Hello,

We sell radio-controlled aircraft to hobby pilots under our own brand and have them built under contract. For next season we need a 7-inch FPV quadcopter for long-range flying, at about 50,000 a year. Our customers fly it through video goggles from open ground, in dry weather between 0 and 40 °C.

It must lift 1.85 kg: our 0.85 kg battery pack plus 1 kg of cargo. Each propeller should give 25 N of full static thrust. With that whole load we want 15 minutes of hover. Without the pack it should weigh no more than 620 g. With the propellers turning and every antenna fitted, it must stay within 450 x 450 mm in plan and 225 mm in height, to suit our launch stand.

The pack has lithium-ion cells, six in series: 21.6 V nominal, 25.2 V full, 8.5 Ah, 70 A continuous. It ends in a female XT60 plug.

Pilots buy spares everywhere, so please keep to the usual fittings:
- motors on four M3 screws on a 19 mm circle, with 5 mm propeller shafts
- circuit boards on a 30.5 mm square with M3 screws
- a video transmitter on a 20 mm square with M2 screws
- a 19 mm wide camera with M2 side holes
- an SMA video antenna at 5.8 GHz, and radio control at 915 MHz

The pilot must be able to tilt the camera at least 35° up and 20° down. These machines get crashed. Whatever part of the frame breaks first has to be replaceable in the field with hand tools and no soldering iron.

We expect a maker with machining, routing, sheet metal, casting, plastics and rubber moulding, printing and electronics assembly in house, and regular suppliers of textiles, magnets, wire goods, forgings, bearings and fasteners.

Regards,
Product management

---

**Loads from the brief**

I allow 0.55 kg for the craft. With 1.85 kg on board it weighs 2.4 kg, or 23.5 N, so each rotor hovers at 5.9 N. Full thrust is 4 x 25 = 100 N, 4.2 times the weight. It presses the load onto its seat with 100 x 1.85/2.4 = 77 N; I use 78 N. Each arm must carry 25 N at its motor.

**Design decisions**

1. **Rotors 223 mm apart across and 193 mm along.** The propellers sweep 178 mm, so their tips clear by 45 mm across and 15 mm along. A square layout with the same 295 mm diagonal would bring each disc 7 mm nearer to the body, where pack and tail need the room. Diagonal rotors turn alike, so that yaw can be controlled apart from roll.

2. **Separate arms.** A frame cut in one piece has fewer joints, but one broken arm scraps it, with all the electronics to move over. I make four identical arms, two of them fitted turned over. Each is held by two screws from below.

3. **Arm section 9 x 5 mm, in phenolic laminate on a carbon-fabric base.** The highest stress is across the outer screw hole, 110 mm from the motor, where 7.9 mm of width is left: 25 x 110/(7.9 x 5²/6) = 84 MPa. The free length is 104 mm. With a modulus of 60 GPa the tip rises 25 x 104³/(3 x 60,000 x 94) = 1.7 mm. A moulded glass-filled nylon arm of this section, at about 9 GPa, would rise 11 mm. Paper or cotton laminate is as soft, so the order must name the carbon base.

4. **Arm roots squeezed between two 3 mm plates.** The screws stand 12 mm apart along the arm. The inner one carries 25 x 110/12 = 229 N and the outer one 254 N, about 50 MPa in an M3 thread. A 5 mm centre key fills the gap between the plates and backs the root ends with 0.1 mm of play.

5. **One plate runs to the nose, the other to the tail.** They overlap only in the middle, where they hold the arms. The bottom plate carries the nose and leaves 33 mm under the top plate, so the camera can tilt. The clamp plate carries boards and transmitter under 25 mm of headroom. Two full-length plates would add mass and take 8 mm from the camera. Six short and two long aluminium standoffs carry the top plate.

6. **Pack on top.** The 2 mm top plate is forked at the rear to let the battery leads up. If a third of the 78 N acts midway between the standoffs there, 52 mm apart, the two 7.3 mm tines see 26 x 52/4/(14.6 x 2²/6) = 35 MPa. Rubber pads 3 mm thick lift the pack over the 1.65 mm screw heads. Two 25 mm hook-and-loop straps pass under the plate.

7. **Direct-drive outrunners, 1,300 rpm/V.** They give 7.3 mN m per ampere: 0.14 N m at the rated 19 A and 0.3 N m at 42 A. By momentum theory 25 N needs at least 506 W in the air, or 0.22 N m at 21,500 rpm. There 0.3 N m is 675 W, so the blades would have to put 75% of it into the air, more than propellers this small usually reach. Thrust follows torque, so the rated torque holds 25 x 0.14/0.3 = 11.7 N at best, twice the hover load. Thrust is shared by the upper bearing, which is pressed on the shaft and bonded in the motor base, and the shaft's end screw, which presses the lower bearing, through an O-ring, up against a shoulder in the base.

8. **Two stacked boards.** The speed controller lies lowest, near the motor leads, with the flight controller above it on rubber grommets. Four motors at rated current take about 4 x 19 x 12.5/21.6 = 44 A from the pack. Full thrust on all four would take 4 x 42 = 168 A, so the flight controller must hold the pack's current to the plug's 60 A at all times. As modelled, it still lets the 168 A pass for 2 s at a time.

9. **Camera between two side plates.** Two M2 screws squeeze the plates against the camera and hold its angle. The top plate is notched for the raised lens.

10. **Video antenna leaning back 38°.** Upright, its tip would stand about 240 mm high, over the 225 mm limit. Leaning, it reaches 203 mm. A flexible polyurethane mount on the rear standoffs holds it, along with the 167 mm control dipole; half a wave at 915 MHz is 164 mm.

**How it is made at 50,000 a year**

- Arms, plates and key: routed from flat laminate. Inside corners are rounded for the cutter.
- Standoffs: 6061 bar, turned, with milled spanner flats.
- Motor bases and bells: 7075 bar, turned, then milled and anodised.
- Rotor rings: turned mild steel, to carry the magnets' flux.
- Shafts: stainless 420, headed, thread rolled, hardened and ground.
- Propellers: polycarbonate, injection moulded in two hands. Tail mount: polyurethane, injection moulded.
- Pads, grip patch and foam feet: die-cut. Straps: cut and sewn.
- Circuit boards: FR4, with the parts placed and reflowed.
- Bought: stators, magnets, 685 bearings, camera, transmitter, receiver, antennas, connectors, buckles and screws.

**Wires**

- Three 18 AWG leads lie on each arm under sleeve, tape and a tie.
- Two 12 AWG battery leads rise through the fork and are tied to the tail mount, which takes the plug's pull off the solder.
- Camera, receiver, transmitter and the link between the boards use keyed plugs. Plugs that carry pack voltage have sizes of their own.

**Assembly and service**

1. With the clamp plate upside down, fit press nuts, stack screws, key, arms, bottom plate and arm screws. Hold each standoff by its flats and drive its screw.
2. Build and balance the rotors, close the motors and screw them to the arms.
3. Slide the sleeves over the motor leads, fit the speed controller and solder its leads. Tape and tie the motor leads and stick on the feet; then fit the flight controller and plug in the looms.
4. Fit transmitter, camera cage and tail mount, then close the top plate.
5. Stick on the pads, tie the battery leads to the tail mount, and add straps and antenna. Test with the propellers off and fit them last.

To change an arm, take out its arm screw, its root screw and four motor screws, and cut the tie and tape. The motor stays wired.

**Check against the brief**

- Plan size 450 x 450 mm: met, 401 x 403 mm with the antenna.
- Height 225 mm: met, 203 mm.
- Mass 620 g: 550 g by estimate, before the cargo bag and the fuse; to be tested by weighing with both.
- Payload 1.85 kg: missed. The cargo has no mount of its own and must go under the straps with the pack. There it could slip out and fall on someone, so it needs a closed bag with loops for both straps, stiff enough to stay out of the propellers; it uses some of the 70 g left under the mass limit. Its shape and stiffness have to be worked out from the sizes of pack and cargo, which I need from the buyer. The frame's strength is to be tested on the first frames, since the stresses above count on carbon-based laminate.
- Thrust 25 N a rotor: missed with all four at once. That takes 168 A, which exceeds the continuous ratings of pack and plug, and an overheated pack can catch fire. I still have to obtain the pulse ratings of both; until then the flight controller's 2 s bursts must be barred. At 60 A the rotors give about 11.7 x (60/44)^(2/3) = 14 N each, reckoned from the motors' rating, but only 5.9 x (60/22)^(2/3) = 11.5 N from the hover current below: together 2.0 to 2.4 times the weight. Above 11.7 N the motors run past their rated torque, so that is for short spells only. One rotor alone may draw its 42 A, but will fall short of 25 N unless its blades reach that 75%; if a thrust test confirms the shortfall, propeller or motor must change before release.
- Hover 15 minutes: 5.9 N needs 58 W of air power. At 50% efficiency four rotors draw about 22 A, and 80% of 8.5 Ah lasts 18 minutes. To be tested.
- Camera tilt 35° up and 20° down: met, 42° up and 24° down.
- Standard fittings, pack plug and radio bands: met, with motors on four M3 on a 19 mm circle, 5 mm shafts, boards on 30.5 mm (M3), transmitter on 20 mm (M2), a 19 mm camera with M2 side holes, a male XT60, SMA at 5.8 GHz and control at 915 MHz.
- Field repair: met for an arm, without soldering. That an arm is what breaks first isn't shown; crash tests must tell, and any part that breaks sooner must be made as easy to change.
- 0 to 40 °C, dry: to be tested. The speed controller sheds about 11 W by estimate at rated current and relies on propeller wash. The transmitter stays at low power until the propellers turn.
- 50,000 a year: the processes suit it; not costed.

Trade-offs I accept:
- There is no switch; pulling the plug isolates the craft.
- The motors are unsealed.
- The lens stands about 2 mm ahead of the bottom plate, so a nose-first hit reaches it.
- The brief gives no pack size, so strap length must be tried on the pack, with the cargo on it.

There is no fuse either, and that I can't accept, as a crash may short the leads on the carbon plates: the red lead needs one between its tie and the plug, chosen to pass 60 A and blow on a short. Only 9 mm of lead is free there, so both leads must be longer, and held clear of the propellers. The tail mount's saddle ends 2 mm above the tie, so I have yet to work out a hold for them there, along with the fuse's type and size.

The model that follows has neither the cargo bag, nor the fuse, nor the current limit without bursts. All three hold up its release.

design.py (build123d, millimetres) builds the pieces and their assembly, and ends with product, the parts list, where each made piece names the folder of its shop programs. Part 1 of 2:

FILE: design.py
"""The nose points to -y."""
import functools
import math

from build123d import *


# Levels. Arms, plates and key are all routed from woven carbon laminate, with the fibres along the arms and along the body.
FOOT_H, ARM_T, BOTTOM_T, CLAMP_T, TOP_T, CHEEK_T, PAD_T = 10, 5, 3, 3, 2, 2, 3
HEADROOM = 25
NIP = 0.04  # the camera plates stand this much above the standoffs, so that the top plate clamps them
Z_BOTTOM, Z_ARM, Z_MOTOR = FOOT_H - BOTTOM_T, FOOT_H, FOOT_H + ARM_T
Z_DECK = Z_MOTOR + CLAMP_T
Z_TOP = Z_DECK + HEADROOM
Z_PAD = Z_TOP + TOP_T
CAGE_H = Z_TOP - Z_ARM

# Rotors: side in x, side in y, hand (1 turns anticlockwise from above), angle of a blade.
ROTOR_X, ROTOR_Y = 111.5, 96.5
ROTORS = {"front right": (-1, -1, -1, -35), "front left": (1, -1, 1, -10), "rear left": (1, 1, -1, 66), "rear right": (-1, 1, 1, -7)}

# Arm: x runs outward from the motor's axis. Outlines are corners (x, y, radius).
ARM_ANGLE, ARM_W = 34, 9
ARM_TIP = (27, 0, 1.1)
ARM_PAD = [(17, 7.4, 36), (4.6, 10.4, 3.5), (0, 7.8, 3), (-5, 10.6, 3), (-10.4, 9.6, 3), (-15.5, ARM_W / 2, 12)]  # one curve from the tip to the outer bolts
ARM_FLARE = [(-98, ARM_W / 2, 20)]
ARM_ROOT = [(-112, 7, 20), (-124, 7, 3), (-129.5, 2, 3), (-122, -ARM_W / 2, 6)]
ARM_WINDOW = [(22, 0, 1.1), (12, 4.6, 1.1), (12, -4.6, 1.1)]
ARM_HOLES = [(-110, 0), (-122, 2)]
SHAFT_RELIEF_D = 7
FOOT_AT, FOOT_L, FOOT_W = -28.5, 23, 8.5
SLEEVE_FROM, SLEEVE_L, TAPE_FROM, TAPE_L, TIE_AT = -28, 13, -65, 17, -94
TIE_W, TIE_T, TIE_HEAD = 2.5, 1, (4.5, 3.5, 4)

# Plates: the half of each outline that lies on +x, from nose to tail
M3_CLEAR, M2_CLEAR, PRESS_NUT_HOLE = 3.2, 2.2, 4.2
STACK, VTX_PITCH = 30.5, 20  # the standard 30.5 mm and 20 mm square board patterns
NOSE_POST, TAIL_POST = (15.25, -74), (9.3, 82)
POST_D, POST_THREAD = 5, 7
POST_AF, POST_FLAT_L = 4, 4  # spanner flats
WAIST = [(28.5, -33.5, 5), (20, -23, 8), (20, 23, 8), (28.5, 33.5, 5)]
BOTTOM_EDGE = [(6, -83.5, 2), (9.5, -86.5, 3), (17, -82, 9), (21, -72.5, 8), (16, -62, 8), (16, -45, 5), (23.5, -41.5, 5), *WAIST, (22.5, 43, 5), (9, 36.5, 6)]
CLAMP_EDGE = [(9, -36.5, 6), (22.5, -43, 5), *WAIST, (23.5, 41.5, 5), (15.5, 45, 5), (20, 64, 20), (15, 78, 10), (15, 87.5, 5.5)]
TOP_W, FORK_W, FORK_FROM = 26.6, 12, 38
TOP_WAIST = [(TOP_W / 2, 22, 10), (15.8, 30, 8), (TOP_W / 2, 38, 10)]
TOP_EDGE = [(16.5, -82, 6), (22, -73.5, 5.5), (15, -64, 8), (15, -28, 10), (TOP_W / 2, -22, 10), *TOP_WAIST, (TOP_W / 2, 74, 10), (15.5, 80, 6), (13.5, 87.5, 4.5)]
PAD_EDGE = [(TOP_W / 2, -24, 3), *TOP_WAIST, (TOP_W / 2, 72, 3)]
NOSE_PAD_Y, NOSE_PAD_L = -50, 31  # under the front strap
LENS_NOTCH_Y, LENS_NOTCH_R = -83.3, 9
WINDOW_R = 1.1
TRUSS = [[(1.5, 27.5), (1.5, 10), (8.3, 20.5)], [(10, 17.2), (3.9, 7.6), (10, -2)], [(1.5, 5.3), (1.5, -6), (8.7, -6)], [(1.5, -9.2), (1.5, -20), (8.7, -9.2)]]
BROW_WINDOW = [(1.5, -72.5), (7.5, -66), (1.5, -66)]
CHIN_WINDOWS = [[(1.5, -58), (10, -58), (1.5, -47)], [(11, -54), (11, -42), (2, -42)]]
TAIL_WINDOW = [(1.5, 57), (11, 64.5), (1.5, 72)]
CENTRE_HOLE_D, KEY_L, KEY_CORNER, KEY_PLAY, DRIVER_HOLE_D = 8, 56, 6, 0.1, 5
BUTTON_D = 5.7  # the head of an ISO 7380 M3
PAD_HOLE_D = 6

# Camera cage. A camera plate lies in (y, height above the bottom plate).
CAMERA_W, CAMERA_Y, CAMERA_Z, CAMERA_TILT = 19, -68.5, 25.5, (-24, 42)  # 19 mm micro camera with M2 side holes
CHEEK_X, CHEEK_H = (CAMERA_W + CHEEK_T) / 2, CAGE_H + NIP
CHEEK_EDGE = [(-83, 0, 0.5), (-59, 0, 0.5), (-59, 20, 3), (-66.5, 28, 2), (-66.5, CHEEK_H, 0.5), (-81, CHEEK_H, 0.5), (-84.5, 16, 30)]
CHEEK_WINDOWS = [[(-79.5, 4), (-63, 4), (-63, 10.5), (-79.5, 10.5)], [(-80, 20), (-66, 20.5), (-71, 28), (-78.5, 28)]]
LOW_TAB, HIGH_TAB, TAB_PLAY = (-71, 12), (-73.5, 7), 0.1  # middle and length
LENS_D, LENS_END, CAP_L, CAP_WALL, CAP_GRIP = 14, 19.7, 7, 0.8, 0.3
CAMERA_BACK, CAMERA_BROW, CAMERA_FACE, CAMERA_RIB_W, CAMERA_RIB_H, CAMERA_NICK = 6.5, 5.5, 10, 3.4, 0.6, (3.8, 1.4, 0.8)
M2_WASHER_T, M3_WASHER_T = 0.3, 0.5

# Motor, a 2507 outrunner of 1300 rpm/V: z runs up from the arm
MOTOR_PCD, BASE_T, LUG_R, BASE_HUB_R, LUG_FILLET = 19, 3.4, 3, 8.3, 2.1  # four M3 on a 19 mm circle
BEARING_BORE, BEARING_D, BEARING_W = 5, 11, 5  # 685ZZ
# Each bearing has one tight ring: the lower is pressed into the base and slides on the shaft, the upper is pressed on the shaft and bonded in the base
LOW_SEAT_D, HIGH_SEAT_D, LOW_JOURNAL_D, HIGH_JOURNAL_D = BEARING_D - 0.01, BEARING_D + 0.02, BEARING_BORE - 0.005, BEARING_BORE + 0.005
LOW_BEARING, HIGH_BEARING, JOURNAL_STEP, SHOULDER_D = 2.5, 10, 9, 9.6
TUBE_D, TUBE_STEP_D, TUBE_TOP = 13, 15, HIGH_BEARING + BEARING_W
STATOR_D, STATOR_H, STATOR_Z, TEETH, TOOTH_W, YOKE_R, SHOE_R, SLOT_MOUTH = 25, 7, 6.5, 12, 2.6, 8, 11.7, 1.6
TURNS, TURN_W, COIL_FROM, COIL_BUILD, COIL_GROWTH = 4, 0.8, 8.2, 0.8, 0.2
TERMINAL_X = -10.2
MAGNETS, MAGNET_ARC, AIR_GAP, GLUE = 14, 20, 0.2, 0.02
BELL_D, RING_ID, RING_Z, RING_TOP = 31.5, 28.7, 5.5, 14.5
SEAT_Z, SEAT_R, BELL_BROW, BELL_EDGE_R = 20.5, 6, 17, 2.5
MAGNET_TOP, SPIGOT_ID, NOTCH_W, NOTCH_H = STATOR_Z + STATOR_H, 27, 5.1, 1.5  # each magnet seats in a notch of the bell's spigot, with 0.1 of play
SPIGOT_Z = MAGNET_TOP - NOTCH_H
SPOKES, SPOKE_W, SPOKE_PHASE, BELL_WINDOW_R, BELL_WINDOW_FILLET, WINDOW_FLOOR = 5, 1.8, -96, 14.4, 1.6, 15.6
WINDOW_APEX, WINDOW_KNEE = 6.2, 9  # along a window's middle, and along its spokes
SHAFT_D, SHAFT_END, SHAFT_TOP, PROP_THREAD = 5, 1.7, 36, 9  # 5 mm propeller shaft with M5, 15.5 proud
COLLAR_D, COLLAR_TOP, BELL_BORE, PRESS = 6.6, 16.4, 5.5, 0.03
TIP_CHAMFER, RECESS_D, RECESS_DEPTH = 0.6, 2.4, 1
SHAFT_SEAT_TOP, END_THREAD, END_DRILL = SEAT_Z - 0.3, 6.5, 8
EDGE = 0.3

# Propeller, 7 x 3.5 inches. A row is a section: radius, leading edge (y, z), trailing edge (y, z), thickness.
BLADES, HUB_D, HUB_H, HUB_BORE, HUB_PARTING, DRAFT = 3, 13.5, 7.5, 5.1, 1, 1
POCKET_D, POCKET_DEPTH = 1.9, 6.2  # the hub is cored between the blades only, and is solid behind their roots
ROOT_ROWS = [(3.5, 4.6, 4.4, -4.6, 2.2, 6.4), (7.5, 5.6, 5.8, -4.9, 1.9, 5)]  # the blend into the hub
BLADE_ROWS = [*ROOT_ROWS, (12, 7, 7.9, -5.6, 1.6, 3.4), (20, 9.3, 10, -8.4, 0.8, 2.4), (30, 10.4, 10.2, -9.2, 1, 2),
              (42, 10.2, 8.3, -8.1, 2.1, 1.8), (56, 8.6, 6.5, -6.3, 2.7, 1.6), (70, 6.4, 5.1, -4.9, 2.8, 1.4), (82, 4, 4.2, -3.6, 2.9, 1.2), (89, 1.4, 3.6, -2.8, 2.9, 1.1)]
BLADE_FORM = [(0, 0), (0.15, 0.45), (0.4, 0.87), (0.68, 1), (0.9, 0.65), (1, 0)]  # share of the chord, share of the thickness
BLADE_LAND, CAMBER = 0.6, 0.04  # blunt edges
NUT_H, NUT_INSERT_H, NUT_LIP = 7.1, 1.2, 0.4  # DIN 6926 M5

# Stack
BOARD_T, BOARD_HOLE, GROMMET_D, GROMMET_H, PRESS_NUT_H = 1.6, 4, 6, 8, 1.5
GROMMET_SQUEEZE = 0.4  # at each end, under the stack nuts
Z_GROMMET = Z_DECK + PRESS_NUT_H
Z_ESC = Z_GROMMET + (GROMMET_H - BOARD_T) / 2
Z_FC = Z_ESC + GROMMET_H
ESC_EDGE = [(21, -21, 3), (21, 21, 3), (11.5, 21, 1), (11.5, 26, 1.5)]
FC_EDGE = [(19, -20, 3), (19, 20, 3)]
PHASE_X, PHASE_YS = 19, (10, 6, 2)
BATTERY_PAD, BATTERY_HOLE = (6, 22), 3  # the 12 AWG leads are soldered through plated holes
SOCKET_MOUTH, SOCKET_L, SOCKET_H, PLUG_OUT = 2.6, 4.3, 3, 2  # JST SH, 1 mm pitch
HARNESS_WAYS, VIDEO_WAYS, LOOM_WAYS = 10, 6, 4  # the plugs that carry the pack's voltage have sizes of their own, and two contacts a pole
ESC_SOCKET = (-3, -17.5, 0)  # x, y, turn
FC_SOCKETS = {"harness": (-3, -16.5, 0), "camera": (8, -16.5, 0), "video": (-5.5, 16.5, 180), "radio": (3.5, 16.5, 180)}
HARNESS_LOOP = 14  # slack to plug it in, and to lift the flight controller off its screws
CAP_D, CAP_LENGTH, CAP_Y, CAP_PITCH, CAP_LEG_D, CAP_LEG_L, CAP_TIE_Y = 10, 20, 26.5, 5, 0.6, 4, 38.5
VTX_W, VTX_H, VTX_AIR = 26, 8, 5  # air between its fins and the capacitor
VTX_Y = CAP_Y + CAP_LENGTH + VTX_AIR + VTX_W / 2
RX_SIZE, RX_Z = (18, 4.5, 11), 35.5

# Tail. The mast's frame has x along the dipole, z along the video antenna and y to the rear.
MAST_Y, MAST_Z, MAST_LEAN = 100, 68, 38
MOUNT_SLEEVE_D, MOUNT_BORE, WEB_Z, NECK_W, NECK_L, NECK_WALL = 8.4, POST_D, 30, 7, 45, 2  # the sleeves are pushed over the standoffs
BAND_Z, BAND_H, SHUT_OFF = 30, 7, 3
SADDLE_Y, SADDLE_ROOT, SADDLE_FOOT, SADDLE_TOP = 75.5, 33, 39, 54  # the battery leads are tied to it
BAR_L, BAR_H, BAR_T, HAUNCH_R, DIPOLE_HUB_D, COAX_X, COAX_NOTCH = 32, 9, 7, 4, 4, 10, 2
SLIT_MOUTH, SLIT_THROAT = 4.4, 3.2
ARCH_W, ARCH_FOOT_W, ARCH_TOP, ARCH_T, ARCH_WINDOW, ARCH_SILL, ARCH_FRONT, ARCH_BACK = 16.5, 19, 11.6, 3, 11.5, 3.2, 1, 14
SMA_FLANGE, SMA_POCKET_PLAY = ARCH_TOP - 1.8, 0.2  # the jack's hexagon lies in a pocket of the arch
SMA_Y, SMA_THREAD, SMA_PITCH, SMA_HOLE, SMA_AF, SMA_TOP, SMA_TAIL = 7.8, 6.35, 0.706, 6.5, 8, 18, 3.5  # SMA, 1/4-36
SMA_PLUG_NECK_D, SMA_PLUG_NECK_H = 7.4, 2
FERRULE_D, FERRULE_L = 4.4, 4  # the plug is crimped to the stem inside the boot
SMA_PLUG_Z, SMA_PLUG_H, BOOT_TOP, STEM_D, ANTENNA_TOP, RADOME_D, RADOME_H = 13.6, 7.5, 37, 4, 172, 15, 15
DIPOLE_SPAN, DIPOLE_DROOP, DIPOLE_TIP_L = 167, 5, 18
XT60_AT, XT60_LEAN, XT60_SIZE, XT60_PITCH, SHEATH_H = (-6, 73, 70), (0, -9, -20), (15.5, 8.1, 16), 7.2, 9  # XT60 male

# Straps. A run is the circles that the band's middle goes round: (x, z over the top plate's underside, radius), + anticlockwise from the front.
STRAP_W, STRAP_T, BUCKLE_WIRE, BUCKLE_L, BUCKLE_W, BUCKLE_R = 25, 1.5, 2, 30, 11.5, 2.5
EYE_R = 1.5 * STRAP_T
EYE_PLAY = EYE_R - (STRAP_T + BUCKLE_WIRE) / 2
FRONT_STRAP_Y, FRONT_EYE, FRONT_BUCKLE_TURN = -65.5, (17, 8), -42
FRONT_RUN = [(5, 14.2, 0), (-5, 10.75, 3.45), (11, 10.3, 3), (*FRONT_EYE, -EYE_R), (-5, 10.75, -5), (14, 18, 2.25), (5, 12, 10), (-19.5, 6.25, 7), (15, 8.3, 9.05),
             (8, 9.5, 15.5), (-4, 9, 18), (-12.5, 11, 13.5), (-29.5, 9, 0)]
# Past the buckle the front strap winds askew, so that its free end slants back over the coil: the circle where it does so, the angle, and its ends (stretch, share)
SKEW_AT, SKEW, SKEW_FROM, SKEW_TO = 8, 8, (7, 0.9), (8, 0.6)
FREE_TIP = (len(FRONT_RUN) - 2, 1)
PILE_W, PILE_T = 23, 2  # loop tape on the outer face of the free end
PATCH_T, PATCH_AT = 1, (6, 0.5, -1)  # rubber grip patch with a slanting end: its stretch, share and face
PATCH_EDGE = [(12.5, -11, 1.5), (12.5, 11, 1.5), (-12.5, 11, 1.5), (-12.5, -1, 1.5), (3, -11, 6)]
REAR_STRAP_Y, REAR_STRAP_TILT, REAR_EYE = 66, 22, (11.5, 22.75)
REAR_RUN = [(14.7, 1, 0), (12.5, 12.25, 11.45), (19.5, 19, 4.45), (17, 20.45, 3), (*REAR_EYE, -EYE_R), (19.5, 19, -6), (12.5, 12.25, -13), (-12.5, 12.25, -13), (-22, 14, -6.5), (REAR_EYE[0] - BUCKLE_W - 2 * EYE_PLAY, REAR_EYE[1], EYE_R),
            (-27.5, 37, -3), (-10, 14, -29), (40, 97, 60), (60, 9, -30), (74, 38, 0)]
# Seams of four rows: the straight stretch of the run, the share along it, and the face (1 on the left of the run). The first ones close the eye.
THREAD_D, SEAM_ROWS, SEAM_PITCH, SEAM_W = 0.4, 4, 2, 22
FRONT_SEAMS, PILE_SEAM, REAR_SEAMS = [(0, 0.5, 1), (1, 0.6, 1)], (11, 0.5, -1), [(5, 0.5, 1), (11, 0.88, 1), (13, 0.5, 1)]

PHASE_D, BATTERY_D, WIRE_D = 2.3, 4.2, 0.9  # 18, 12 and 28 AWG silicone wire
SLEEVE_WALL = 0.4
PHASE_Z = 1.65
# Both battery leads rise inside the top plate's fork, 19 mm clear of the propellers; a tie on the tail mount takes the plug's pull off their pads
PLUS_X, MINUS_ON_CAP, LEADS_X, LEADS_Y, LEAD_TIE_Z = 16.5, (4.1, 5.8), -1, SADDLE_Y - BATTERY_D / 2, 50

BASE = (Align.CENTER, Align.CENTER, Align.MIN)
HANG = (Align.CENTER, Align.CENTER, Align.MAX)
FLIP = Rot(180, 0, 0)


def on_arm(x, y=0.0):
    """Where a point of the rear left arm lies in plan."""
    p = Vector(x, y).rotate(Axis.Z, ARM_ANGLE)
    return ROTOR_X + p.X, ROTOR_Y + p.Y


def both(point):
    return [(-point[0], *point[1:]), point]


def four(point):
    return [(sx * point[0], sy * point[1]) for sx, sy, *_ in ROTORS.values()]


OUTER_BOLTS, INNER_BOLTS = (four(on_arm(*hole)) for hole in ARM_HOLES)
STACK_BOLTS = four((STACK / 2, STACK / 2))
VTX_BOLTS = [(x, VTX_Y + y) for x, y in four((VTX_PITCH / 2, VTX_PITCH / 2))]
MOTOR_BOLTS = four((MOTOR_PCD / 2 * math.sqrt(0.5),) * 2)
SHORT_POSTS = INNER_BOLTS + both(TAIL_POST)
MAST = Pos(0, MAST_Y, MAST_Z) * Rot(-MAST_LEAN, 0, 0)
UNLEAN = MAST.inverse()


def rounded(corners):
    """The face inside corners (x, y, radius)."""
    with BuildSketch(mode=Mode.PRIVATE) as sketch:
        Polygon(*[c[:2] for c in corners], align=None)
        for x, y, radius in corners:
            fillet(sketch.vertices().sort_by_distance((x, y, 0))[0], radius)
    face = sketch.sketch.face()
    return face if face.normal_at().Z > 0 else -face


def symmetric(half):
    return rounded(half + [(-x, y, r) for x, y, r in reversed(half)])


def window_pair(corners):
    return [rounded([(side * x, y, WINDOW_R) for x, y in corners]) for side in (1, -1)]


def spun(profile):
    """The section (radius, z) of a round piece, ready to revolve about z."""
    with BuildSketch(Plane.XZ, mode=Mode.PRIVATE) as sketch:
        Polygon(*profile, align=None)
    return sketch.sketch


# Frame

def arm_outline():
    return rounded([ARM_TIP, *ARM_PAD, *ARM_FLARE, *ARM_ROOT, *[(x, -y, r) for x, y, r in reversed(ARM_PAD + ARM_FLARE)]])


def make_arm():
    with BuildPart() as arm:
        with BuildSketch():
            add(arm_outline())
            add(rounded(ARM_WINDOW), mode=Mode.SUBTRACT)
            Circle(SHAFT_RELIEF_D / 2, mode=Mode.SUBTRACT)
            with Locations(*MOTOR_BOLTS, *ARM_HOLES):
                Circle(M3_CLEAR / 2, mode=Mode.SUBTRACT)
        extrude(amount=ARM_T)
    return arm.part


def make_centre_key():
    """The heads of the stack screws locate it, and the four arm roots seat in its notches."""
    notch = Pos(ROTOR_X, ROTOR_Y) * Rot(0, 0, ARM_ANGLE) * Face(arm_outline().outer_wire().offset_2d(KEY_PLAY))
    with BuildPart() as key:
        with BuildSketch() as plan:
            Polygon((0, 0), (STACK / 2, 0), (STACK / 2, KEY_L / 2 - KEY_CORNER), (STACK / 2 - KEY_CORNER, KEY_L / 2), (0, KEY_L / 2), align=None)
            add(notch, mode=Mode.SUBTRACT)
            mirror(about=Plane.YZ)
            mirror(about=Plane.XZ)
            with Locations(*STACK_BOLTS):
                Circle(BUTTON_D / 2 + KEY_PLAY, mode=Mode.SUBTRACT)
            fillet([v for v in plan.vertices() if math.isclose(abs(v.X), STACK / 2) or math.isclose(abs(v.Y), KEY_L / 2)], 0.8)
            Circle(CENTRE_HOLE_D / 2, mode=Mode.SUBTRACT)
        extrude(amount=ARM_T)
    return key.part


def tab_slots(tab):
    """Square-ended slots: their corners are relieved sideways, so that the tab bears on both ends."""
    width, length = CHEEK_T + TAB_PLAY, tab[1] + TAB_PLAY
    with BuildSketch(mode=Mode.PRIVATE) as slots:
        with Locations(*both((CHEEK_X, tab[0]))):
            Rectangle(width, length)
            with GridLocations(0, length - 2 * WINDOW_R, 1, 2):
                SlotCenterToCenter(width, 2 * WINDOW_R)
    return slots.sketch


def make_bottom_plate():
    with BuildPart() as plate:
        with BuildSketch():
            add(symmetric(BOTTOM_EDGE))
            for window in CHIN_WINDOWS:
                add(window_pair(window), mode=Mode.SUBTRACT)
            add(tab_slots(LOW_TAB), mode=Mode.SUBTRACT)
            Circle(CENTRE_HOLE_D / 2, mode=Mode.SUBTRACT)
            with Locations(*OUTER_BOLTS, *INNER_BOLTS, *both(NOSE_POST)):
                Circle(M3_CLEAR / 2, mode=Mode.SUBTRACT)
            with Locations(*STACK_BOLTS):
                Circle(DRIVER_HOLE_D / 2, mode=Mode.SUBTRACT)
        extrude(amount=BOTTOM_T)
    return plate.part


def make_clamp_plate():
    """Lies on the arm roots, runs on to the tail, and carries the electronics."""
    with BuildPart() as plate:
        with BuildSketch():
            add(symmetric(CLAMP_EDGE))
            add(window_pair(TAIL_WINDOW), mode=Mode.SUBTRACT)
            Circle(CENTRE_HOLE_D / 2, mode=Mode.SUBTRACT)
            with Locations(*OUTER_BOLTS, *STACK_BOLTS):
                Circle(PRESS_NUT_HOLE / 2, mode=Mode.SUBTRACT)
            with Locations(*SHORT_POSTS):
                Circle(M3_CLEAR / 2, mode=Mode.SUBTRACT)
            with Locations(*VTX_BOLTS):
                Circle(M2_CLEAR / 2, mode=Mode.SUBTRACT)
            with Locations(*both((CAP_D / 2 + TIE_T, CAP_TIE_Y))):
                SlotCenterToCenter(TIE_W, 2 * WINDOW_R, rotation=90, mode=Mode.SUBTRACT)
        extrude(amount=CLAMP_T)
    return plate.part


def top_cutouts():
    """The truss and the fork that top plate and battery pad share."""
    fork = symmetric([(FORK_W / 2, FORK_FROM, 5), (FORK_W / 2, MAST_Y, 1)])
    return [fork, *(face for window in TRUSS for face in window_pair(window))]


def make_top_plate():
    with BuildPart() as plate:
        with BuildSketch() as plan:
            add(symmetric(TOP_EDGE))
            add(top_cutouts(), mode=Mode.SUBTRACT)
            with Locations((0, LENS_NOTCH_Y)):
                Circle(LENS_NOTCH_R, mode=Mode.SUBTRACT)
            ends = plan.vertices().group_by(Axis.Y)
            fillet([v for v in ends[0] + ends[-1] if abs(v.X) < LENS_NOTCH_R], 1.5)
            add(window_pair(BROW_WINDOW), mode=Mode.SUBTRACT)
            add(tab_slots(HIGH_TAB), mode=Mode.SUBTRACT)
            with Locations(*SHORT_POSTS, *both(NOSE_POST)):
                Circle(M3_CLEAR / 2, mode=Mode.SUBTRACT)
        extrude(amount=TOP_T)
    return plate.part


def make_battery_pad():
    with BuildPart() as pad:
        with BuildSketch() as plan:
            add(symmetric(PAD_EDGE))
            add(top_cutouts(), mode=Mode.SUBTRACT)
            fillet([v for v in plan.vertices().group_by(Axis.Y)[-1] if math.isclose(abs(v.X), FORK_W / 2)], 3)
            with Locations(*both(on_arm(*ARM_HOLES[1]))):
                Circle(PAD_HOLE_D / 2, mode=Mode.SUBTRACT)
        extrude(amount=PAD_T)
    return pad.part


def make_nose_pad():
    with BuildPart() as pad:
        with BuildSketch():
            RectangleRounded(TOP_W, NOSE_PAD_L, 3)
        extrude(amount=PAD_T)
    return pad.part


def make_camera_plate():
    with BuildPart() as plate:
        with BuildSketch():
            add(rounded(CHEEK_EDGE))
            for (middle, length), level, height in ((LOW_TAB, 0, -BOTTOM_T), (HIGH_TAB, CHEEK_H, TOP_T - NIP)):
                with Locations((middle, level + height / 2)):
                    Rectangle(length, abs(height))
                # reliefs let the shoulders seat on the plates
                with Locations(*[(middle + way * (length / 2 + WINDOW_R), level) for way in (1, -1)]):
                    Circle(WINDOW_R, mode=Mode.SUBTRACT)
            for window in CHEEK_WINDOWS:
                add(rounded([(*corner, 1.5) for corner in window]), mode=Mode.SUBTRACT)
            with Locations((CAMERA_Y, CAMERA_Z - Z_ARM)):
                Circle(M2_CLEAR / 2, mode=Mode.SUBTRACT)
        extrude(amount=CHEEK_T)
    return plate.part


def standoff(length):
    with BuildPart() as post:
        Cylinder(POST_D / 2, length, align=BASE)
        chamfer(post.edges().filter_by(GeomType.CIRCLE), EDGE)
        for end in (Plane.XY, Plane.XY.offset(length).rotated((180, 0, 0))):
            with Locations(end):
                Cylinder(1.5, POST_THREAD, align=BASE, mode=Mode.SUBTRACT)
                Cylinder(1.25, POST_THREAD + 1.5, align=BASE, mode=Mode.SUBTRACT)
        with Locations(*both(((POST_AF + POST_D) / 2, 0, length / 2))):
            Box(POST_D, POST_D, POST_FLAT_L, mode=Mode.SUBTRACT)
    return post.part


def make_standoff():
    return standoff(HEADROOM)


def make_nose_standoff():
    return standoff(CAGE_H)


def make_foot():
    with BuildPart() as foot:
        with BuildSketch():
            RectangleRounded(FOOT_L, FOOT_W, 3.5)
        extrude(amount=FOOT_H)
    return foot.part


# Motor

def base_outline():
    with BuildSketch(mode=Mode.PRIVATE) as plan:
        Circle(BASE_HUB_R)
        for angle in (45, 135):
            SlotCenterToCenter(MOTOR_PCD, 2 * LUG_R, rotation=angle)
        fillet([v for v in plan.vertices() if math.hypot(v.X, v.Y) < BASE_HUB_R + 0.1], LUG_FILLET)
    return plan.sketch


def make_motor_base():
    low, high, shoulder, tube = LOW_SEAT_D / 2, HIGH_SEAT_D / 2, SHOULDER_D / 2, TUBE_D / 2
    with BuildPart() as base:
        extrude(base_outline(), BASE_T)
        revolve(spun([(0, BASE_T), (TUBE_STEP_D / 2, BASE_T), (TUBE_STEP_D / 2, STATOR_Z), (tube, STATOR_Z), (tube, TUBE_TOP - EDGE), (tube - EDGE, TUBE_TOP), (0, TUBE_TOP)]))
        revolve(spun([(0, 0), (low + EDGE, 0), (low, EDGE), (low, LOW_BEARING + BEARING_W), (shoulder, LOW_BEARING + BEARING_W), (shoulder, HIGH_BEARING),
                      (high, HIGH_BEARING), (high, TUBE_TOP - EDGE), (high + EDGE, TUBE_TOP), (0, TUBE_TOP)]), mode=Mode.SUBTRACT)
        with Locations(*MOTOR_BOLTS):
            Cylinder(1.5, BASE_T, align=BASE, mode=Mode.SUBTRACT)
    return base.part


def make_stator():
    with BuildPart() as stator:
        with BuildSketch(Plane.XY.offset(STATOR_Z)):
            Circle(STATOR_D / 2)
            Circle(SHOE_R, mode=Mode.SUBTRACT)
            with PolarLocations(SHOE_R, TEETH, start_angle=180 / TEETH):
                Rectangle(3, SLOT_MOUTH, mode=Mode.SUBTRACT)
            with PolarLocations((YOKE_R + SHOE_R) / 2, TEETH):
                Rectangle(SHOE_R - YOKE_R + 0.6, TOOTH_W)
            Circle(YOKE_R)
            Circle(TUBE_D / 2 + GLUE, mode=Mode.SUBTRACT)
        extrude(amount=STATOR_H)
    return stator.part


def make_winding():
    """A coil on each tooth, the links between them, and the three phase ends."""
    with BuildPart(mode=Mode.PRIVATE) as coil:
        for turn in range(TURNS):
            build = COIL_BUILD + turn * COIL_GROWTH
            with BuildSketch(Plane((COIL_FROM + turn * TURN_W, 0, STATOR_Z + STATOR_H / 2), x_dir=(0, 1, 0), z_dir=(1, 0, 0))):
                RectangleRounded(TOOTH_W + 2 * build, STATOR_H + 2 * build, build + 0.4)
                Rectangle(TOOTH_W, STATOR_H, mode=Mode.SUBTRACT)
            extrude(amount=TURN_W)
    link_z = STATOR_Z - 2
    with BuildPart() as winding:
        with PolarLocations(0, TEETH):
            add(coil.part)
        with BuildSketch(Plane.XY.offset(link_z)):
            Circle(-TERMINAL_X + 1.2)
            Circle(-TERMINAL_X - 1.2, mode=Mode.SUBTRACT)
        extrude(amount=1.3)
        with Locations(*[(TERMINAL_X, k * PHASE_D, link_z) for k in (-1, 0, 1)]):
            Cylinder(0.7, link_z - 1, align=HANG)
    return winding.part


def make_bearing_inner():
    with BuildPart() as ring:
        Cylinder(3.45, BEARING_W, align=BASE)
        Hole(BEARING_BORE / 2)
    return ring.part


def make_bearing_outer():
    with BuildPart() as ring:
        Cylinder(BEARING_D / 2, BEARING_W, align=BASE)
        Hole(3.65)
    return ring.part


def bell_window():
    """A fan between two spokes, pointed toward the hub."""
    knee, far = (Vector(along, -SPOKE_W / 2).rotate(Axis.Z, 180 / SPOKES) for along in (WINDOW_KNEE, BELL_D))
    with BuildSketch(mode=Mode.PRIVATE) as window:
        Polygon((WINDOW_APEX, 0), (knee.X, -knee.Y), (far.X, -far.Y), (far.X, far.Y), (knee.X, knee.Y), align=None)
        Circle(BELL_WINDOW_R, mode=Mode.INTERSECT)
        fillet([v for v in window.vertices() if math.hypot(v.X, v.Y) < WINDOW_KNEE + SPOKE_W], 2.5 * BELL_WINDOW_FILLET)
        fillet([v for v in window.vertices() if math.isclose(math.hypot(v.X, v.Y), BELL_WINDOW_R) and abs(v.Y) > SPOKE_W], BELL_WINDOW_FILLET)
    return window.sketch


def bell_section():
    rim, spigot, bore = BELL_D / 2, RING_ID / 2 - GLUE, BELL_BORE / 2
    with BuildSketch(Plane.XZ, mode=Mode.PRIVATE) as section:
        Polygon((bore + EDGE, COLLAR_TOP), (SPIGOT_ID / 2, COLLAR_TOP), (SPIGOT_ID / 2, SPIGOT_Z), (spigot, SPIGOT_Z), (spigot, RING_TOP), (rim, RING_TOP),
                (rim, BELL_BROW), (SEAT_R, SEAT_Z), (bore, SEAT_Z), (bore, COLLAR_TOP + EDGE), align=None)
        fillet(section.vertices().sort_by_distance((rim, BELL_BROW, 0))[0], BELL_EDGE_R)
    return section.sketch


def make_bell():
    with BuildPart() as bell:
        revolve(bell_section())
        with BuildSketch(Plane.XY.offset(WINDOW_FLOOR)):
            with PolarLocations(0, SPOKES):
                add(bell_window())
        extrude(amount=SEAT_Z, mode=Mode.SUBTRACT)
        with BuildSketch():
            with PolarLocations(SPIGOT_ID / 2, MAGNETS):
                Rectangle(BELL_D - SPIGOT_ID, NOTCH_W)
        extrude(amount=MAGNET_TOP, mode=Mode.SUBTRACT)
    return bell.part


def make_rotor_ring():
    """The bore runs on below the magnets, as a land for balancing putty."""
    outer, inner = BELL_D / 2, RING_ID / 2
    with BuildPart() as ring:
        revolve(spun([(inner, RING_Z + EDGE), (inner + EDGE, RING_Z), (outer, RING_Z), (outer, RING_TOP), (inner + EDGE, RING_TOP), (inner, RING_TOP - EDGE)]))
    return ring.part


def arc_magnet():
    inner, outer = STATOR_D / 2 + AIR_GAP, RING_ID / 2 - GLUE
    with BuildPart() as magnet:
        revolve(spun([(inner, STATOR_Z), (outer, STATOR_Z), (outer, MAGNET_TOP), (inner, MAGNET_TOP)]), revolution_arc=MAGNET_ARC)
    return magnet.part


def make_magnet():
    return arc_magnet()


def make_south_magnet():
    return arc_magnet()


def make_shaft():
    """The collar stands on the upper bearing and takes the pull of the propeller nut."""
    r, low, high, collar, seat = SHAFT_D / 2, LOW_JOURNAL_D / 2, HIGH_JOURNAL_D / 2, COLLAR_D / 2, (BELL_BORE + PRESS) / 2
    with BuildPart() as shaft:
        revolve(spun([(0, SHAFT_END), (r - EDGE, SHAFT_END), (low, SHAFT_END + EDGE), (low, JOURNAL_STEP), (high, JOURNAL_STEP + EDGE), (high, TUBE_TOP),
                      (collar, TUBE_TOP), (collar, COLLAR_TOP), (seat, COLLAR_TOP), (seat, SHAFT_SEAT_TOP - EDGE), (r, SHAFT_SEAT_TOP),
                      (r, SHAFT_TOP - TIP_CHAMFER), (r - TIP_CHAMFER, SHAFT_TOP), (0, SHAFT_TOP)]))
        with Locations((0, 0, SHAFT_TOP)):
            Cone(RECESS_D / 2 - EDGE, RECESS_D / 2, RECESS_DEPTH, align=HANG, mode=Mode.SUBTRACT)
        with Locations((0, 0, SHAFT_END)):
            Cylinder(1.5, END_THREAD, align=BASE, mode=Mode.SUBTRACT)
            Cylinder(1.25, END_DRILL, align=BASE, mode=Mode.SUBTRACT)
    return shaft.part


def make_o_ring():
    with BuildPart() as ring:
        Torus(3, 0.5)
    return ring.part


# Propellers

def camber_point(row, share, hand, lift=0.0):
    """A point of a blade section's mean line, a share of the chord ahead of its trailing edge."""
    radius, lead_y, lead_z, trail_y, trail_z, _ = row
    chord = lead_y - trail_y
    return Vector(radius, hand * (trail_y + share * chord), trail_z + share * (lead_z - trail_z) + 4 * CAMBER * chord * share * (1 - share) + lift)


def blade_section(row, hand):
    upper, lower = ([camber_point(row, share, hand, side * (BLADE_LAND + full * (row[-1] - BLADE_LAND)) / 2) for share, full in BLADE_FORM] for side in (1, -1))
    shares = [share for share, _ in BLADE_FORM]
    return Face(Wire([Edge.make_spline(upper, parameters=shares), Edge.make_line(upper[-1], lower[-1]),
                      Edge.make_spline(lower, parameters=shares).reversed(), Edge.make_line(lower[0], upper[0])]))


def propeller(hand):
    slope, hub, bore = math.tan(math.radians(DRAFT)), HUB_D / 2, HUB_BORE / 2
    with BuildPart(mode=Mode.PRIVATE) as blade:
        loft([blade_section(row, hand) for row in BLADE_ROWS])
    with BuildPart() as prop:
        revolve(spun([(bore, 0), (hub - slope * HUB_PARTING, 0), (hub, HUB_PARTING), (hub - slope * (HUB_H - HUB_PARTING), HUB_H), (bore + slope * HUB_H * 0.6, HUB_H)]))
        with PolarLocations(0, BLADES):
            add(blade.part)
        with Locations((0, 0, HUB_H)), PolarLocations((hub + bore) / 2, BLADES, start_angle=180 / BLADES):
            Cone(POCKET_D / 2 - slope * POCKET_DEPTH, POCKET_D / 2, POCKET_DEPTH, align=HANG, mode=Mode.SUBTRACT)
    return prop.part


def make_propeller_ccw():
    return propeller(1)


def make_propeller_cw():
    return propeller(-1)


def make_propeller_nut():
    with BuildPart() as nut:
        revolve(spun([(0, 0), (5.9, 0), (5.9, 0.9), (3.9, 2), (3.9, NUT_H - 0.4), (3.5, NUT_H), (0, NUT_H)]))
        with BuildSketch():
            RegularPolygon(4, 6, major_radius=False)
        extrude(amount=4.6)
        Hole(2.5)
        with Locations((0, 0, NUT_H - NUT_LIP)):
            Cylinder(3.3, NUT_INSERT_H, align=HANG, mode=Mode.SUBTRACT)
            Cylinder(2.8, NUT_LIP, align=BASE, mode=Mode.SUBTRACT)
    return nut.part


def make_nut_insert():
    with BuildPart() as ring:
        with Locations((0, 0, NUT_H - NUT_LIP)):
            Cylinder(3.3, NUT_INSERT_H, align=HANG)
            Hole(2.5)
    return ring.part


# Electronics

def board(edge, lead_holes=()):
    with BuildPart() as bare:
        with BuildSketch():
            add(symmetric(edge))
            with Locations(*STACK_BOLTS):
                Circle(BOARD_HOLE / 2, mode=Mode.SUBTRACT)
            for hole in lead_holes:
                with Locations(hole):
                    Circle(BATTERY_HOLE / 2, mode=Mode.SUBTRACT)
        extrude(amount=BOARD_T)
    return bare.part


def make_speed_controller():
    return board(ESC_EDGE, both(BATTERY_PAD))


def make_flight_controller():
    return board(FC_EDGE)


def make_grommet():
    outer, neck, low = GROMMET_D / 2, BOARD_HOLE / 2, (GROMMET_H - BOARD_T) / 2
    foot, head = -GROMMET_SQUEEZE, GROMMET_H + GROMMET_SQUEEZE
    with BuildPart() as grommet:
        revolve(spun([(1.5, foot), (outer - 0.7, foot), (outer, 1.5), (outer, low), (neck, low), (neck, low + BOARD_T), (outer, low + BOARD_T),
                      (outer, GROMMET_H - 1.5), (outer - 0.7, head), (1.5, head)]))
    return grommet.part


def socket(ways):
    with BuildPart() as housing:
        with Locations((0, SOCKET_L / 2 - SOCKET_MOUTH)):
            Box(ways + 2, SOCKET_L, SOCKET_H, align=BASE)
        with Locations((0, -SOCKET_MOUTH, SOCKET_H / 2)):
            Box(ways + 0.6, 6, 2, mode=Mode.SUBTRACT)
    return housing.part


def plug(ways):
    with BuildPart() as housing:
        with Locations((0, 1.5 - SOCKET_MOUTH, SOCKET_H / 2)):
            Box(ways + 0.6 + PRESS, 3, 2)
        with Locations((0, -SOCKET_MOUTH - PLUG_OUT / 2, SOCKET_H / 2)):
            Box(ways + 1.6, PLUG_OUT, 2.6)
    return housing.part


def make_harness_socket():
    return socket(HARNESS_WAYS)


def make_harness_plug():
    return plug(HARNESS_WAYS)


def make_video_socket():
    return socket(VIDEO_WAYS)


def make_video_plug():
    return plug(VIDEO_WAYS)


def make_loom_socket():
    return socket(LOOM_WAYS)


def make_loom_plug():
    return plug(LOOM_WAYS)


def make_capacitor():
    """Lies along y. Its round legs are cranked down under the battery pads; they are drawn straight and square"""
    leg_z = Z_ESC - CAP_LEG_D / 2 - Z_DECK - CAP_D / 2
    with BuildPart() as can:
        with BuildSketch(Plane.XZ):
            Circle(CAP_D / 2)
        extrude(amount=-CAP_LENGTH)
        fillet(can.edges().filter_by(GeomType.CIRCLE), 0.8)
        with BuildSketch(Plane.XZ):
            with Locations(*both((CAP_PITCH / 2, leg_z))):
                Rectangle(CAP_LEG_D, CAP_LEG_D)
        extrude(amount=CAP_LEG_L)
    return can.part


def make_video_transmitter():
    bolts = four((VTX_PITCH / 2, VTX_PITCH / 2))
    with BuildPart() as unit:
        with BuildSketch(Plane.XY.offset(1.5)):
            RectangleRounded(VTX_W, VTX_W, 2)
        extrude(amount=VTX_H - 1.5)
        with Locations((0, 0, VTX_H)), GridLocations(2.8, 0, 8, 1):
            Box(1.6, VTX_W, 2.5, align=HANG, mode=Mode.SUBTRACT)
        with Locations(*bolts):
            Cylinder(2.2, 1.5, align=BASE)
            Cylinder(1, 4.5, align=BASE, mode=Mode.SUBTRACT)
    return unit.part


def make_receiver():
    with BuildPart() as unit:
        Box(*RX_SIZE)
        fillet(unit.edges().filter_by(Axis.X), 1.2)
    return unit.part


def make_camera():
    """The origin is on the tilt axis. Each slope of its nose has a rib between two nicks."""
    half, nose = CAMERA_W / 2, LENS_D / 2 + 0.25
    with BuildPart(mode=Mode.PRIVATE) as rib:
        with BuildSketch(Plane.YZ):
            Polygon((-CAMERA_BROW, half), (-CAMERA_BROW - 2 * CAMERA_RIB_H, half), (-CAMERA_FACE, nose + CAMERA_RIB_H), (-CAMERA_FACE, nose - 1), (-CAMERA_BROW, nose - 1), align=None)
        extrude(amount=CAMERA_RIB_W / 2, both=True)
    with BuildPart() as body:
        with BuildSketch(Plane.XZ.offset(-CAMERA_BACK)):
            RectangleRounded(CAMERA_W, CAMERA_W, 2.5)
        extrude(amount=CAMERA_BACK + CAMERA_BROW)
        with BuildSketch(Plane.XZ.offset(CAMERA_BROW)):
            RectangleRounded(CAMERA_W, CAMERA_W, 2.5)
        with BuildSketch(Plane.XZ.offset(CAMERA_FACE)):
            RectangleRounded(2 * nose, 2 * nose, 6.5)
        loft()
        with Locations(*[Rot(0, angle, 0) for angle in range(0, 360, 90)]):
            add(rib.part)
            with Locations(*both((half / 2, -CAMERA_BROW, half))):
                Box(*CAMERA_NICK, align=(Align.CENTER, Align.MAX, Align.MAX), mode=Mode.SUBTRACT)
        with Locations(Plane.YZ.offset(half), Plane.ZY.offset(half)):
            Cylinder(1, 4, align=HANG, mode=Mode.SUBTRACT)
    return body.part


def make_lens():
    with BuildPart() as lens:
        for start, end, d in ((10, 11.5, LENS_D), (11.5, 13, 12), (13, LENS_END, LENS_D)):
            with BuildSketch(Plane.XZ.offset(start)):
                Circle(d / 2)
            extrude(amount=end - start)
        with BuildSketch(Plane.XZ.offset(LENS_END)):
            Circle(5)
        extrude(amount=-1, taper=45, mode=Mode.SUBTRACT)
    return lens.part


def make_lens_cap():
    with BuildPart() as cap:
        with BuildSketch(Plane.XZ.offset(LENS_END + CAP_WALL)):
            Circle(LENS_D / 2 + CAP_WALL)
        extrude(amount=-CAP_L)
        fillet(cap.edges().sort_by(Axis.Y)[0], 0.6)
        with BuildSketch(Plane.XZ.offset(LENS_END)):
            Circle((LENS_D - CAP_GRIP) / 2)
        extrude(amount=-CAP_L, mode=Mode.SUBTRACT)
    return cap.part


def xt60_outline(grow=0.0):
    x, y = XT60_SIZE[0] / 2 + grow, XT60_SIZE[1] / 2 + grow
    return rounded([(-x, -y, 0.6), (x - 2.6, -y, 0.6), (x, 2.6 - y, 0.6), (x, y - 2.6, 0.6), (x - 2.6, y, 0.6), (-x, y, 0.6)])


def make_battery_plug():
    with BuildPart() as shell:
        extrude(xt60_outline(), XT60_SIZE[2])
        extrude(xt60_outline(0.4), 1.5)
        extrude(Pos(0, 0, XT60_SIZE[2]) * xt60_outline(-0.8), -8, mode=Mode.SUBTRACT)
        with Locations((0, -XT60_SIZE[1] / 2, 4.5), (0, XT60_SIZE[1] / 2, 4.5)):
            Box(11, 0.8, 3, mode=Mode.SUBTRACT)
        with Locations(*both((XT60_PITCH / 2, 0))):
            Hole(1.75)
    return shell.part


def make_plug_pin():
    with BuildPart() as pin:
        revolve(spun([(0, -4), (1.75, -4), (1.75, 14), (1.2, 15), (0, 15)]))
    return pin.part


def make_plug_sheath():
    with BuildPart() as sheath:
        extrude(xt60_outline(0.4), -SHEATH_H)
        with Locations(*both((XT60_PITCH / 2, 0))):
            Hole(BATTERY_D / 2 + 0.5)
    return sheath.part


# Tail

def in_mast(y, z):
    """Where a point of the craft's middle plane lies in the mast's frame."""
    return tuple((UNLEAN * Pos(0, y, z)).position)[1:]


def on_mast(y, level):
    """The craft's y at which the plane y of the mast's frame passes a level."""
    lean = math.radians(MAST_LEAN)
    return MAST_Y + y / math.cos(lean) - (MAST_Z - level) * math.tan(lean)


def across(corners):
    """A side view (y, z) of the tail mount, drawn out far to both sides."""
    with BuildPart(mode=Mode.PRIVATE) as prism:
        with BuildSketch(Plane.YZ):
            Polygon(*corners, align=None)
        extrude(amount=2 * BAR_L, both=True)
    return prism.part


def behind_parting():
    """The tail mount parts under its sleeves, through their axes, over their tops, and up the back of neck and bar."""
    far, back = 3 * NECK_L, TAIL_POST[1] + MOUNT_SLEEVE_D / 2
    knee = MAST_Z - (on_mast(BAR_T / 2, MAST_Z) - back) / math.tan(math.radians(MAST_LEAN))
    steps = [in_mast(*p) for p in ((TAIL_POST[1] - far, Z_DECK), (TAIL_POST[1], Z_DECK), (TAIL_POST[1], Z_TOP), (back, Z_TOP), (back, knee))]
    return across([*steps, (BAR_T / 2, far), (far, far), (far, steps[0][1])])


def spine():
    """Neck and saddle from the side, open to the rear."""
    root, foot = (Vector(*in_mast(*p)) for p in ((TAIL_POST[1], SADDLE_ROOT), (SADDLE_Y, SADDLE_FOOT)))
    rear = foot + (root - foot) * 4
    return [(rear.X, rear.Y), (foot.X, foot.Y), in_mast(SADDLE_Y, SADDLE_TOP), in_mast(on_mast(-BAR_T / 2, SADDLE_TOP), SADDLE_TOP), (-BAR_T / 2, ARCH_TOP), (rear.X, ARCH_TOP)]


def neck_core():
    """Hollows neck and saddle from the rear."""
    with BuildSketch(mode=Mode.PRIVATE) as side:
        Polygon(*spine(), align=None)
        offset(amount=-NECK_WALL, kind=Kind.INTERSECTION)
    with BuildPart(mode=Mode.PRIVATE) as core:
        with BuildSketch(Plane.XZ.offset(-ARCH_BACK)):
            with Locations((0, -BAR_H / 2)):
                Rectangle(NECK_W - 2 * NECK_WALL + 0.4, NECK_L, align=(Align.CENTER, Align.MAX))
        extrude(amount=NECK_L, taper=DRAFT)
        extrude(Plane.YZ * side.sketch, NECK_W, both=True, mode=Mode.INTERSECT)
    return core.part


def flange_pocket():
    """Takes the SMA jack's hexagon under the arch, and is open to the rear."""
    flat = (SMA_AF + SMA_POCKET_PLAY) / 2
    corner, run = flat / math.cos(math.radians(30)), ARCH_BACK - SMA_Y
    spread = run * math.tan(math.radians(DRAFT))
    with BuildPart(mode=Mode.PRIVATE) as pocket:
        with BuildSketch(Plane((0, SMA_Y, SMA_FLANGE))):
            Polygon((-corner / 2, -flat), (corner / 2, -flat), (corner, 0), (corner + spread, run), (-corner - spread, run), (-corner, 0), align=None)
        extrude(amount=-ARCH_T)
    return pocket.part


def sleeve_cores(way):
    """Open the sleeves to the front (-1) in a middle band, and to the rear (1) above and below it, so that their bores need no slide."""
    y, z = in_mast(TAIL_POST[1], BAND_Z)
    reach, r = 2 * MOUNT_SLEEVE_D, MOUNT_BORE / 2
    shut, spread = (reach * math.tan(math.radians(angle)) for angle in (SHUT_OFF, DRAFT))
    band = across([(y - reach, z - BAND_H / 2 - shut), (y + reach, z - BAND_H / 2 + shut), (y + reach, z + BAND_H / 2 - shut), (y - reach, z + BAND_H / 2 + shut)])
    with BuildPart(mode=Mode.PRIVATE) as cores:
        with BuildSketch(Plane(UNLEAN * Pos(0, TAIL_POST[1], Z_DECK))):
            with Locations(*both((TAIL_POST[0], 0))):
                Circle(r)
                Polygon((-r, 0), (r, 0), (r + spread / 2, way * reach / 2), (-r - spread / 2, way * reach / 2), align=None)
        extrude(amount=HEADROOM)
        add(band, mode=Mode.INTERSECT if way < 0 else Mode.SUBTRACT)
    return cores.part

def make_tail_mount():
    """Moulded in polyurethane of 95 Shore A, and drawn along y of the mast's frame."""
    parting, grow = Plane.XZ.offset(-BAR_T / 2), 2 * ARCH_BACK * math.tan(math.radians(DRAFT))
    barb = -math.sqrt(DIPOLE_HUB_D ** 2 - SLIT_THROAT ** 2) / 2
    with BuildPart() as mount:
        with BuildSketch(Plane.XZ.offset(-ARCH_BACK)) as tee:
            Rectangle(BAR_L + grow, BAR_H + grow)
            Rectangle(NECK_W + grow, NECK_L, align=(Align.CENTER, Align.MAX))
            fillet([v for v in tee.vertices().group_by(Axis.Y)[1] if abs(v.X) < NECK_W], HAUNCH_R)
        extrude(amount=NECK_L, taper=DRAFT)
        add(across(spine()), mode=Mode.INTERSECT)
        add(behind_parting(), mode=Mode.SUBTRACT)
        with BuildSketch(Plane(UNLEAN * Pos(0, TAIL_POST[1], Z_TOP))):
            with Locations(*both((TAIL_POST[0], 0))):
                Circle(MOUNT_SLEEVE_D / 2)
        extrude(amount=-HEADROOM)
        with Locations(UNLEAN * Pos(0, TAIL_POST[1], WEB_Z)):
            Box(2 * TAIL_POST[0], MOUNT_SLEEVE_D / 2, Z_TOP - WEB_Z, align=(Align.CENTER, Align.MIN, Align.MIN))
        add([neck_core(), sleeve_cores(-1), sleeve_cores(1)], mode=Mode.SUBTRACT)
        # the arch for the SMA jack; behind the bar its posts run down as gussets
        for reach, foot, sill in ((BAR_T / 2 - ARCH_FRONT, ARCH_SILL, ARCH_SILL), (BAR_T / 2 - ARCH_BACK, -BAR_H / 2, -BAR_H)):
            with BuildSketch(parting):
                Polygon((-ARCH_FOOT_W / 2, foot), (ARCH_FOOT_W / 2, foot), *([(ARCH_FOOT_W / 2, ARCH_SILL)] * (foot < 0)), (ARCH_W / 2, ARCH_TOP), (-ARCH_W / 2, ARCH_TOP),
                        *([(-ARCH_FOOT_W / 2, ARCH_SILL)] * (foot < 0)), align=None)
            extrude(amount=reach, taper=DRAFT)
            with BuildSketch(parting):
                with Locations((0, sill)):
                    Rectangle(ARCH_WINDOW, ARCH_TOP - ARCH_T - sill, align=(Align.CENTER, Align.MIN))
            extrude(amount=math.copysign(ARCH_BACK, reach), taper=-DRAFT, mode=Mode.SUBTRACT)
        add(flange_pocket(), mode=Mode.SUBTRACT)
        with Locations((0, SMA_Y, ARCH_TOP)):
            Cylinder(SMA_HOLE / 2, ARCH_T, align=HANG, mode=Mode.SUBTRACT)
        # the dipole's hub snaps past the lips of a slit, and its coax leaves by a notch
        with BuildSketch(Plane.YZ):
            Circle(DIPOLE_HUB_D / 2)
            Polygon((-BAR_T / 2, -SLIT_MOUTH / 2), (barb, -SLIT_THROAT / 2), (barb, SLIT_THROAT / 2), (-BAR_T / 2, SLIT_MOUTH / 2), align=None)
        extrude(amount=BAR_L, both=True, mode=Mode.SUBTRACT)
        with BuildSketch(Plane((COAX_X, COAX_NOTCH / 2, 0))):
            Trapezoid(COAX_NOTCH + 0.3, BAR_T, 90 - DRAFT, align=(Align.CENTER, Align.MAX))
        extrude(amount=-BAR_H, mode=Mode.SUBTRACT)
    return mount.part


def hexagon(across_flats, low, high):
    with BuildPart(mode=Mode.PRIVATE) as bar:
        with BuildSketch(Plane.XY.offset(low)):
            RegularPolygon(across_flats / 2, 6, major_radius=False)
        extrude(amount=high - low)
    return bar.part


def make_sma_jack():
    with BuildPart() as jack:
        revolve(spun([(0, SMA_TAIL), (1.6, SMA_TAIL), (1.6, SMA_FLANGE), (SMA_THREAD / 2, SMA_FLANGE), (SMA_THREAD / 2, SMA_TOP), (0, SMA_TOP)]))
        add(hexagon(SMA_AF, SMA_FLANGE - 2, SMA_FLANGE))
    return jack.part


def make_sma_nut():
    with BuildPart() as nut:
        add(hexagon(SMA_AF, ARCH_TOP, ARCH_TOP + 1.6))
        Cylinder(SMA_THREAD / 2, SMA_TOP, align=BASE, mode=Mode.SUBTRACT)
    return nut.part


def make_antenna_plug():
    neck, low, top = SMA_PLUG_NECK_D / 2, SMA_PLUG_Z + SMA_PLUG_NECK_H, SMA_PLUG_Z + SMA_PLUG_H
    with BuildPart() as nut:
        add(hexagon(SMA_AF, SMA_PLUG_Z, top))
        revolve(spun([(0, SMA_PLUG_Z), (neck, SMA_PLUG_Z), (neck, low), (neck + 1.2, low + 0.7), (neck + 1.2, top - 0.7), (neck, top), (0, top)]), mode=Mode.INTERSECT)
        Cylinder(SMA_THREAD / 2, SMA_TOP, align=BASE, mode=Mode.SUBTRACT)
        with Locations((0, 0, top)):
            Cylinder(FERRULE_D / 2, FERRULE_L, align=BASE)
    return nut.part


def make_video_antenna():
    foot, stem, radome, under = SMA_PLUG_Z + SMA_PLUG_H, STEM_D / 2, RADOME_D / 2, ANTENNA_TOP - RADOME_H
    with BuildPart() as antenna:
        revolve(spun([(0, foot), (3.3, foot), (3.1, BOOT_TOP - 5), (2.5, BOOT_TOP - 3), (2.5, BOOT_TOP), (stem, BOOT_TOP), (stem, under - 2), (stem + 0.8, under),
                      (radome, under), (radome, ANTENNA_TOP), (0, ANTENNA_TOP)]))
        fillet([e for e in antenna.edges().filter_by(GeomType.CIRCLE) if math.isclose(e.radius, radome)], 1.5)
        Cylinder(FERRULE_D / 2, foot + FERRULE_L, align=BASE, mode=Mode.SUBTRACT)
    return antenna.part


def make_dipole():
    reach = (DIPOLE_SPAN - BAR_L) / 2
    with BuildPart(mode=Mode.PRIVATE) as element:
        revolve(spun([(0, -1), (1, -1), (1, reach - DIPOLE_TIP_L), (1.8, reach - DIPOLE_TIP_L + 1), (1.8, reach - 1), (1, reach), (0, reach)]))
    with BuildPart() as dipole:
        Cylinder(DIPOLE_HUB_D / 2, BAR_L, rotation=(0, 90, 0))
        with Locations(*[Pos(side * BAR_L / 2, 0) * Rot(0, side * (90 + DIPOLE_DROOP), 0) for side in (1, -1)]):
            add(element.part)
        with Locations((COAX_X, 0)):
            Cylinder(0.9, BAR_H / 2 + 1, align=HANG)
    return dipole.part


# Straps, tapes and ties

def run_lines(run):
    """The straight stretches of a run, each from one circle to the next."""
    lines = []
    for (ax, ay, ar), (bx, by, br) in zip(run, run[1:]):
        heading = math.atan2(by - ay, bx - ax) - math.asin((br - ar) / math.hypot(bx - ax, by - ay))
        right = Vector(math.sin(heading), -math.cos(heading))
        lines.append((Vector(ax, ay) + right * ar, Vector(bx, by) + right * br))
    return lines


def part_run(run, start, end, out=0.0):
    """What lies between two places (stretch, share) of a run, moved to its right by out."""
    lines = run_lines(run)
    first, last = (lines[k][0] + (lines[k][1] - lines[k][0]) * share for k, share in (start, end))
    return [(x, z, r + out) for x, z, r in ((first.X, first.Y, 0), *run[start[0] + 1:end[0] + 1], (last.X, last.Y, 0))]


def on_run(run, stretch, share, face=1, lift=0.0):
    """A place on a run: x along the band, z out of one face."""
    a, b = run_lines(run)[stretch]
    along = (b - a).normalized()
    out = along.rotate(Axis.Z, 90 * face)
    middle = a + (b - a) * share + out * lift
    return Plane((middle.X, STRAP_W / 2, middle.Y), x_dir=(along.X, 0, along.Y), z_dir=(out.X, 0, out.Y)).location


def coiled(share, skew):
    """A place on the front strap's skew turn, which is a helix."""
    (a, b), (c, d) = run_lines(FRONT_RUN)[SKEW_AT - 1:SKEW_AT + 1]
    radius, turn, slant = FRONT_RUN[SKEW_AT][2], share * (b - a).get_angle(d - c), math.radians(skew)
    screw = Pos(0, radius * math.radians(turn) * math.sin(slant), radius) * Rot(0, -turn * math.cos(slant), 0) * Pos(0, 0, -radius)
    return on_run(FRONT_RUN, SKEW_AT - 1, 1) * Rot(0, 0, -skew) * screw * Rot(0, 0, skew)


def free_end():
    """Leans what follows the skew turn."""
    return coiled(1, SKEW) * coiled(1, 0).inverse()


def pile_run():
    return part_run(FRONT_RUN, SKEW_TO, FREE_TIP, (STRAP_T + PILE_T) / 2)


def strap(run, width=STRAP_W, thickness=STRAP_T):
    lines = run_lines(run)
    with BuildPart(mode=Mode.PRIVATE) as band:
        with BuildSketch(Plane.XZ.offset((width - STRAP_W) / 2)):
            with BuildLine():
                sides = []
                for side in (1, -1):
                    shifted = [[p + (b - a).normalized().rotate(Axis.Z, 90) * side * thickness / 2 for p in (a, b)] for a, b in lines]
                    for a, b in shifted:
                        Line(a, b)
                    for (a, b), (c, _) in zip(shifted, shifted[1:]):
                        TangentArc(b, c, tangent=b - a)
                    sides.append((shifted[0][0], shifted[-1][1]))
                for end in zip(*sides):
                    Line(*end)
            make_face()
        extrude(amount=width, dir=(0, 1, 0))
    return band.part


def make_front_strap():
    def section(place, skew=0):
        return Face.make_rect(STRAP_W / math.cos(math.radians(skew)), STRAP_T, Plane(place * Rot(0, 0, -skew) * Plane.YZ.location))

    helix = [section(coiled(k / 8, SKEW), SKEW) for k in range(9)]
    with BuildPart() as band:
        add(strap(part_run(FRONT_RUN, (0, 0), SKEW_FROM)))
        loft([section(on_run(FRONT_RUN, *SKEW_FROM)), helix[0]], ruled=True)
        loft(helix)
        loft([helix[-1], section(free_end() * on_run(FRONT_RUN, *SKEW_TO))], ruled=True)
        add(free_end() * strap(part_run(FRONT_RUN, SKEW_TO, FREE_TIP)))
    return band.part


def make_strap_pile():
    return strap(pile_run(), PILE_W, PILE_T)


def make_grip_patch():
    with BuildPart() as patch:
        with BuildSketch():
            add(rounded([(x, -y, r) for x, y, r in PATCH_EDGE]))
        extrude(amount=PATCH_T)
    return patch.part


def make_rear_strap():
    return strap(REAR_RUN)


def make_seam():
    """Rows of stitches to and fro across the webbing; only the thread on its face is drawn"""
    with BuildPart() as seam:
        with BuildSketch():
            with GridLocations(SEAM_PITCH, 0, SEAM_ROWS, 1):
                Rectangle(THREAD_D, SEAM_W + THREAD_D)
            with Locations(*[((k - SEAM_ROWS / 2) * SEAM_PITCH, (-1) ** k * SEAM_W / 2) for k in range(1, SEAM_ROWS)]):
                Rectangle(SEAM_PITCH, THREAD_D)
        extrude(amount=THREAD_D)
    return seam.part


def make_buckle():
    """A closed ring of wire. The bar in the strap's eye lies on the y axis."""
    with BuildPart() as loop:
        with BuildLine() as path:
            end = BUCKLE_L / 2
            FilletPolyline((0, 0), (0, end), (BUCKLE_W, end), (BUCKLE_W, -end), (0, -end), (0, -end / 2), radius=BUCKLE_R)
            Line((0, -end / 2), (0, 0))
        with BuildSketch(Plane.XZ):
            Circle(BUCKLE_WIRE / 2)
        sweep(path=path.wire())
    return loop.part


def wrap(inside, thickness, width, head=None):
    """A band along x round the outline inside, which lies in (y, z); a tie has a head."""
    with BuildPart() as band:
        with BuildSketch(Plane.YZ):
            add(inside)
            offset(amount=thickness)
            add(inside, mode=Mode.SUBTRACT)
        extrude(amount=width / 2, both=True)
        if head:
            with Locations((0, *head)):
                Box(*TIE_HEAD, align=(Align.CENTER, Align.MAX, Align.CENTER))
    return band.part
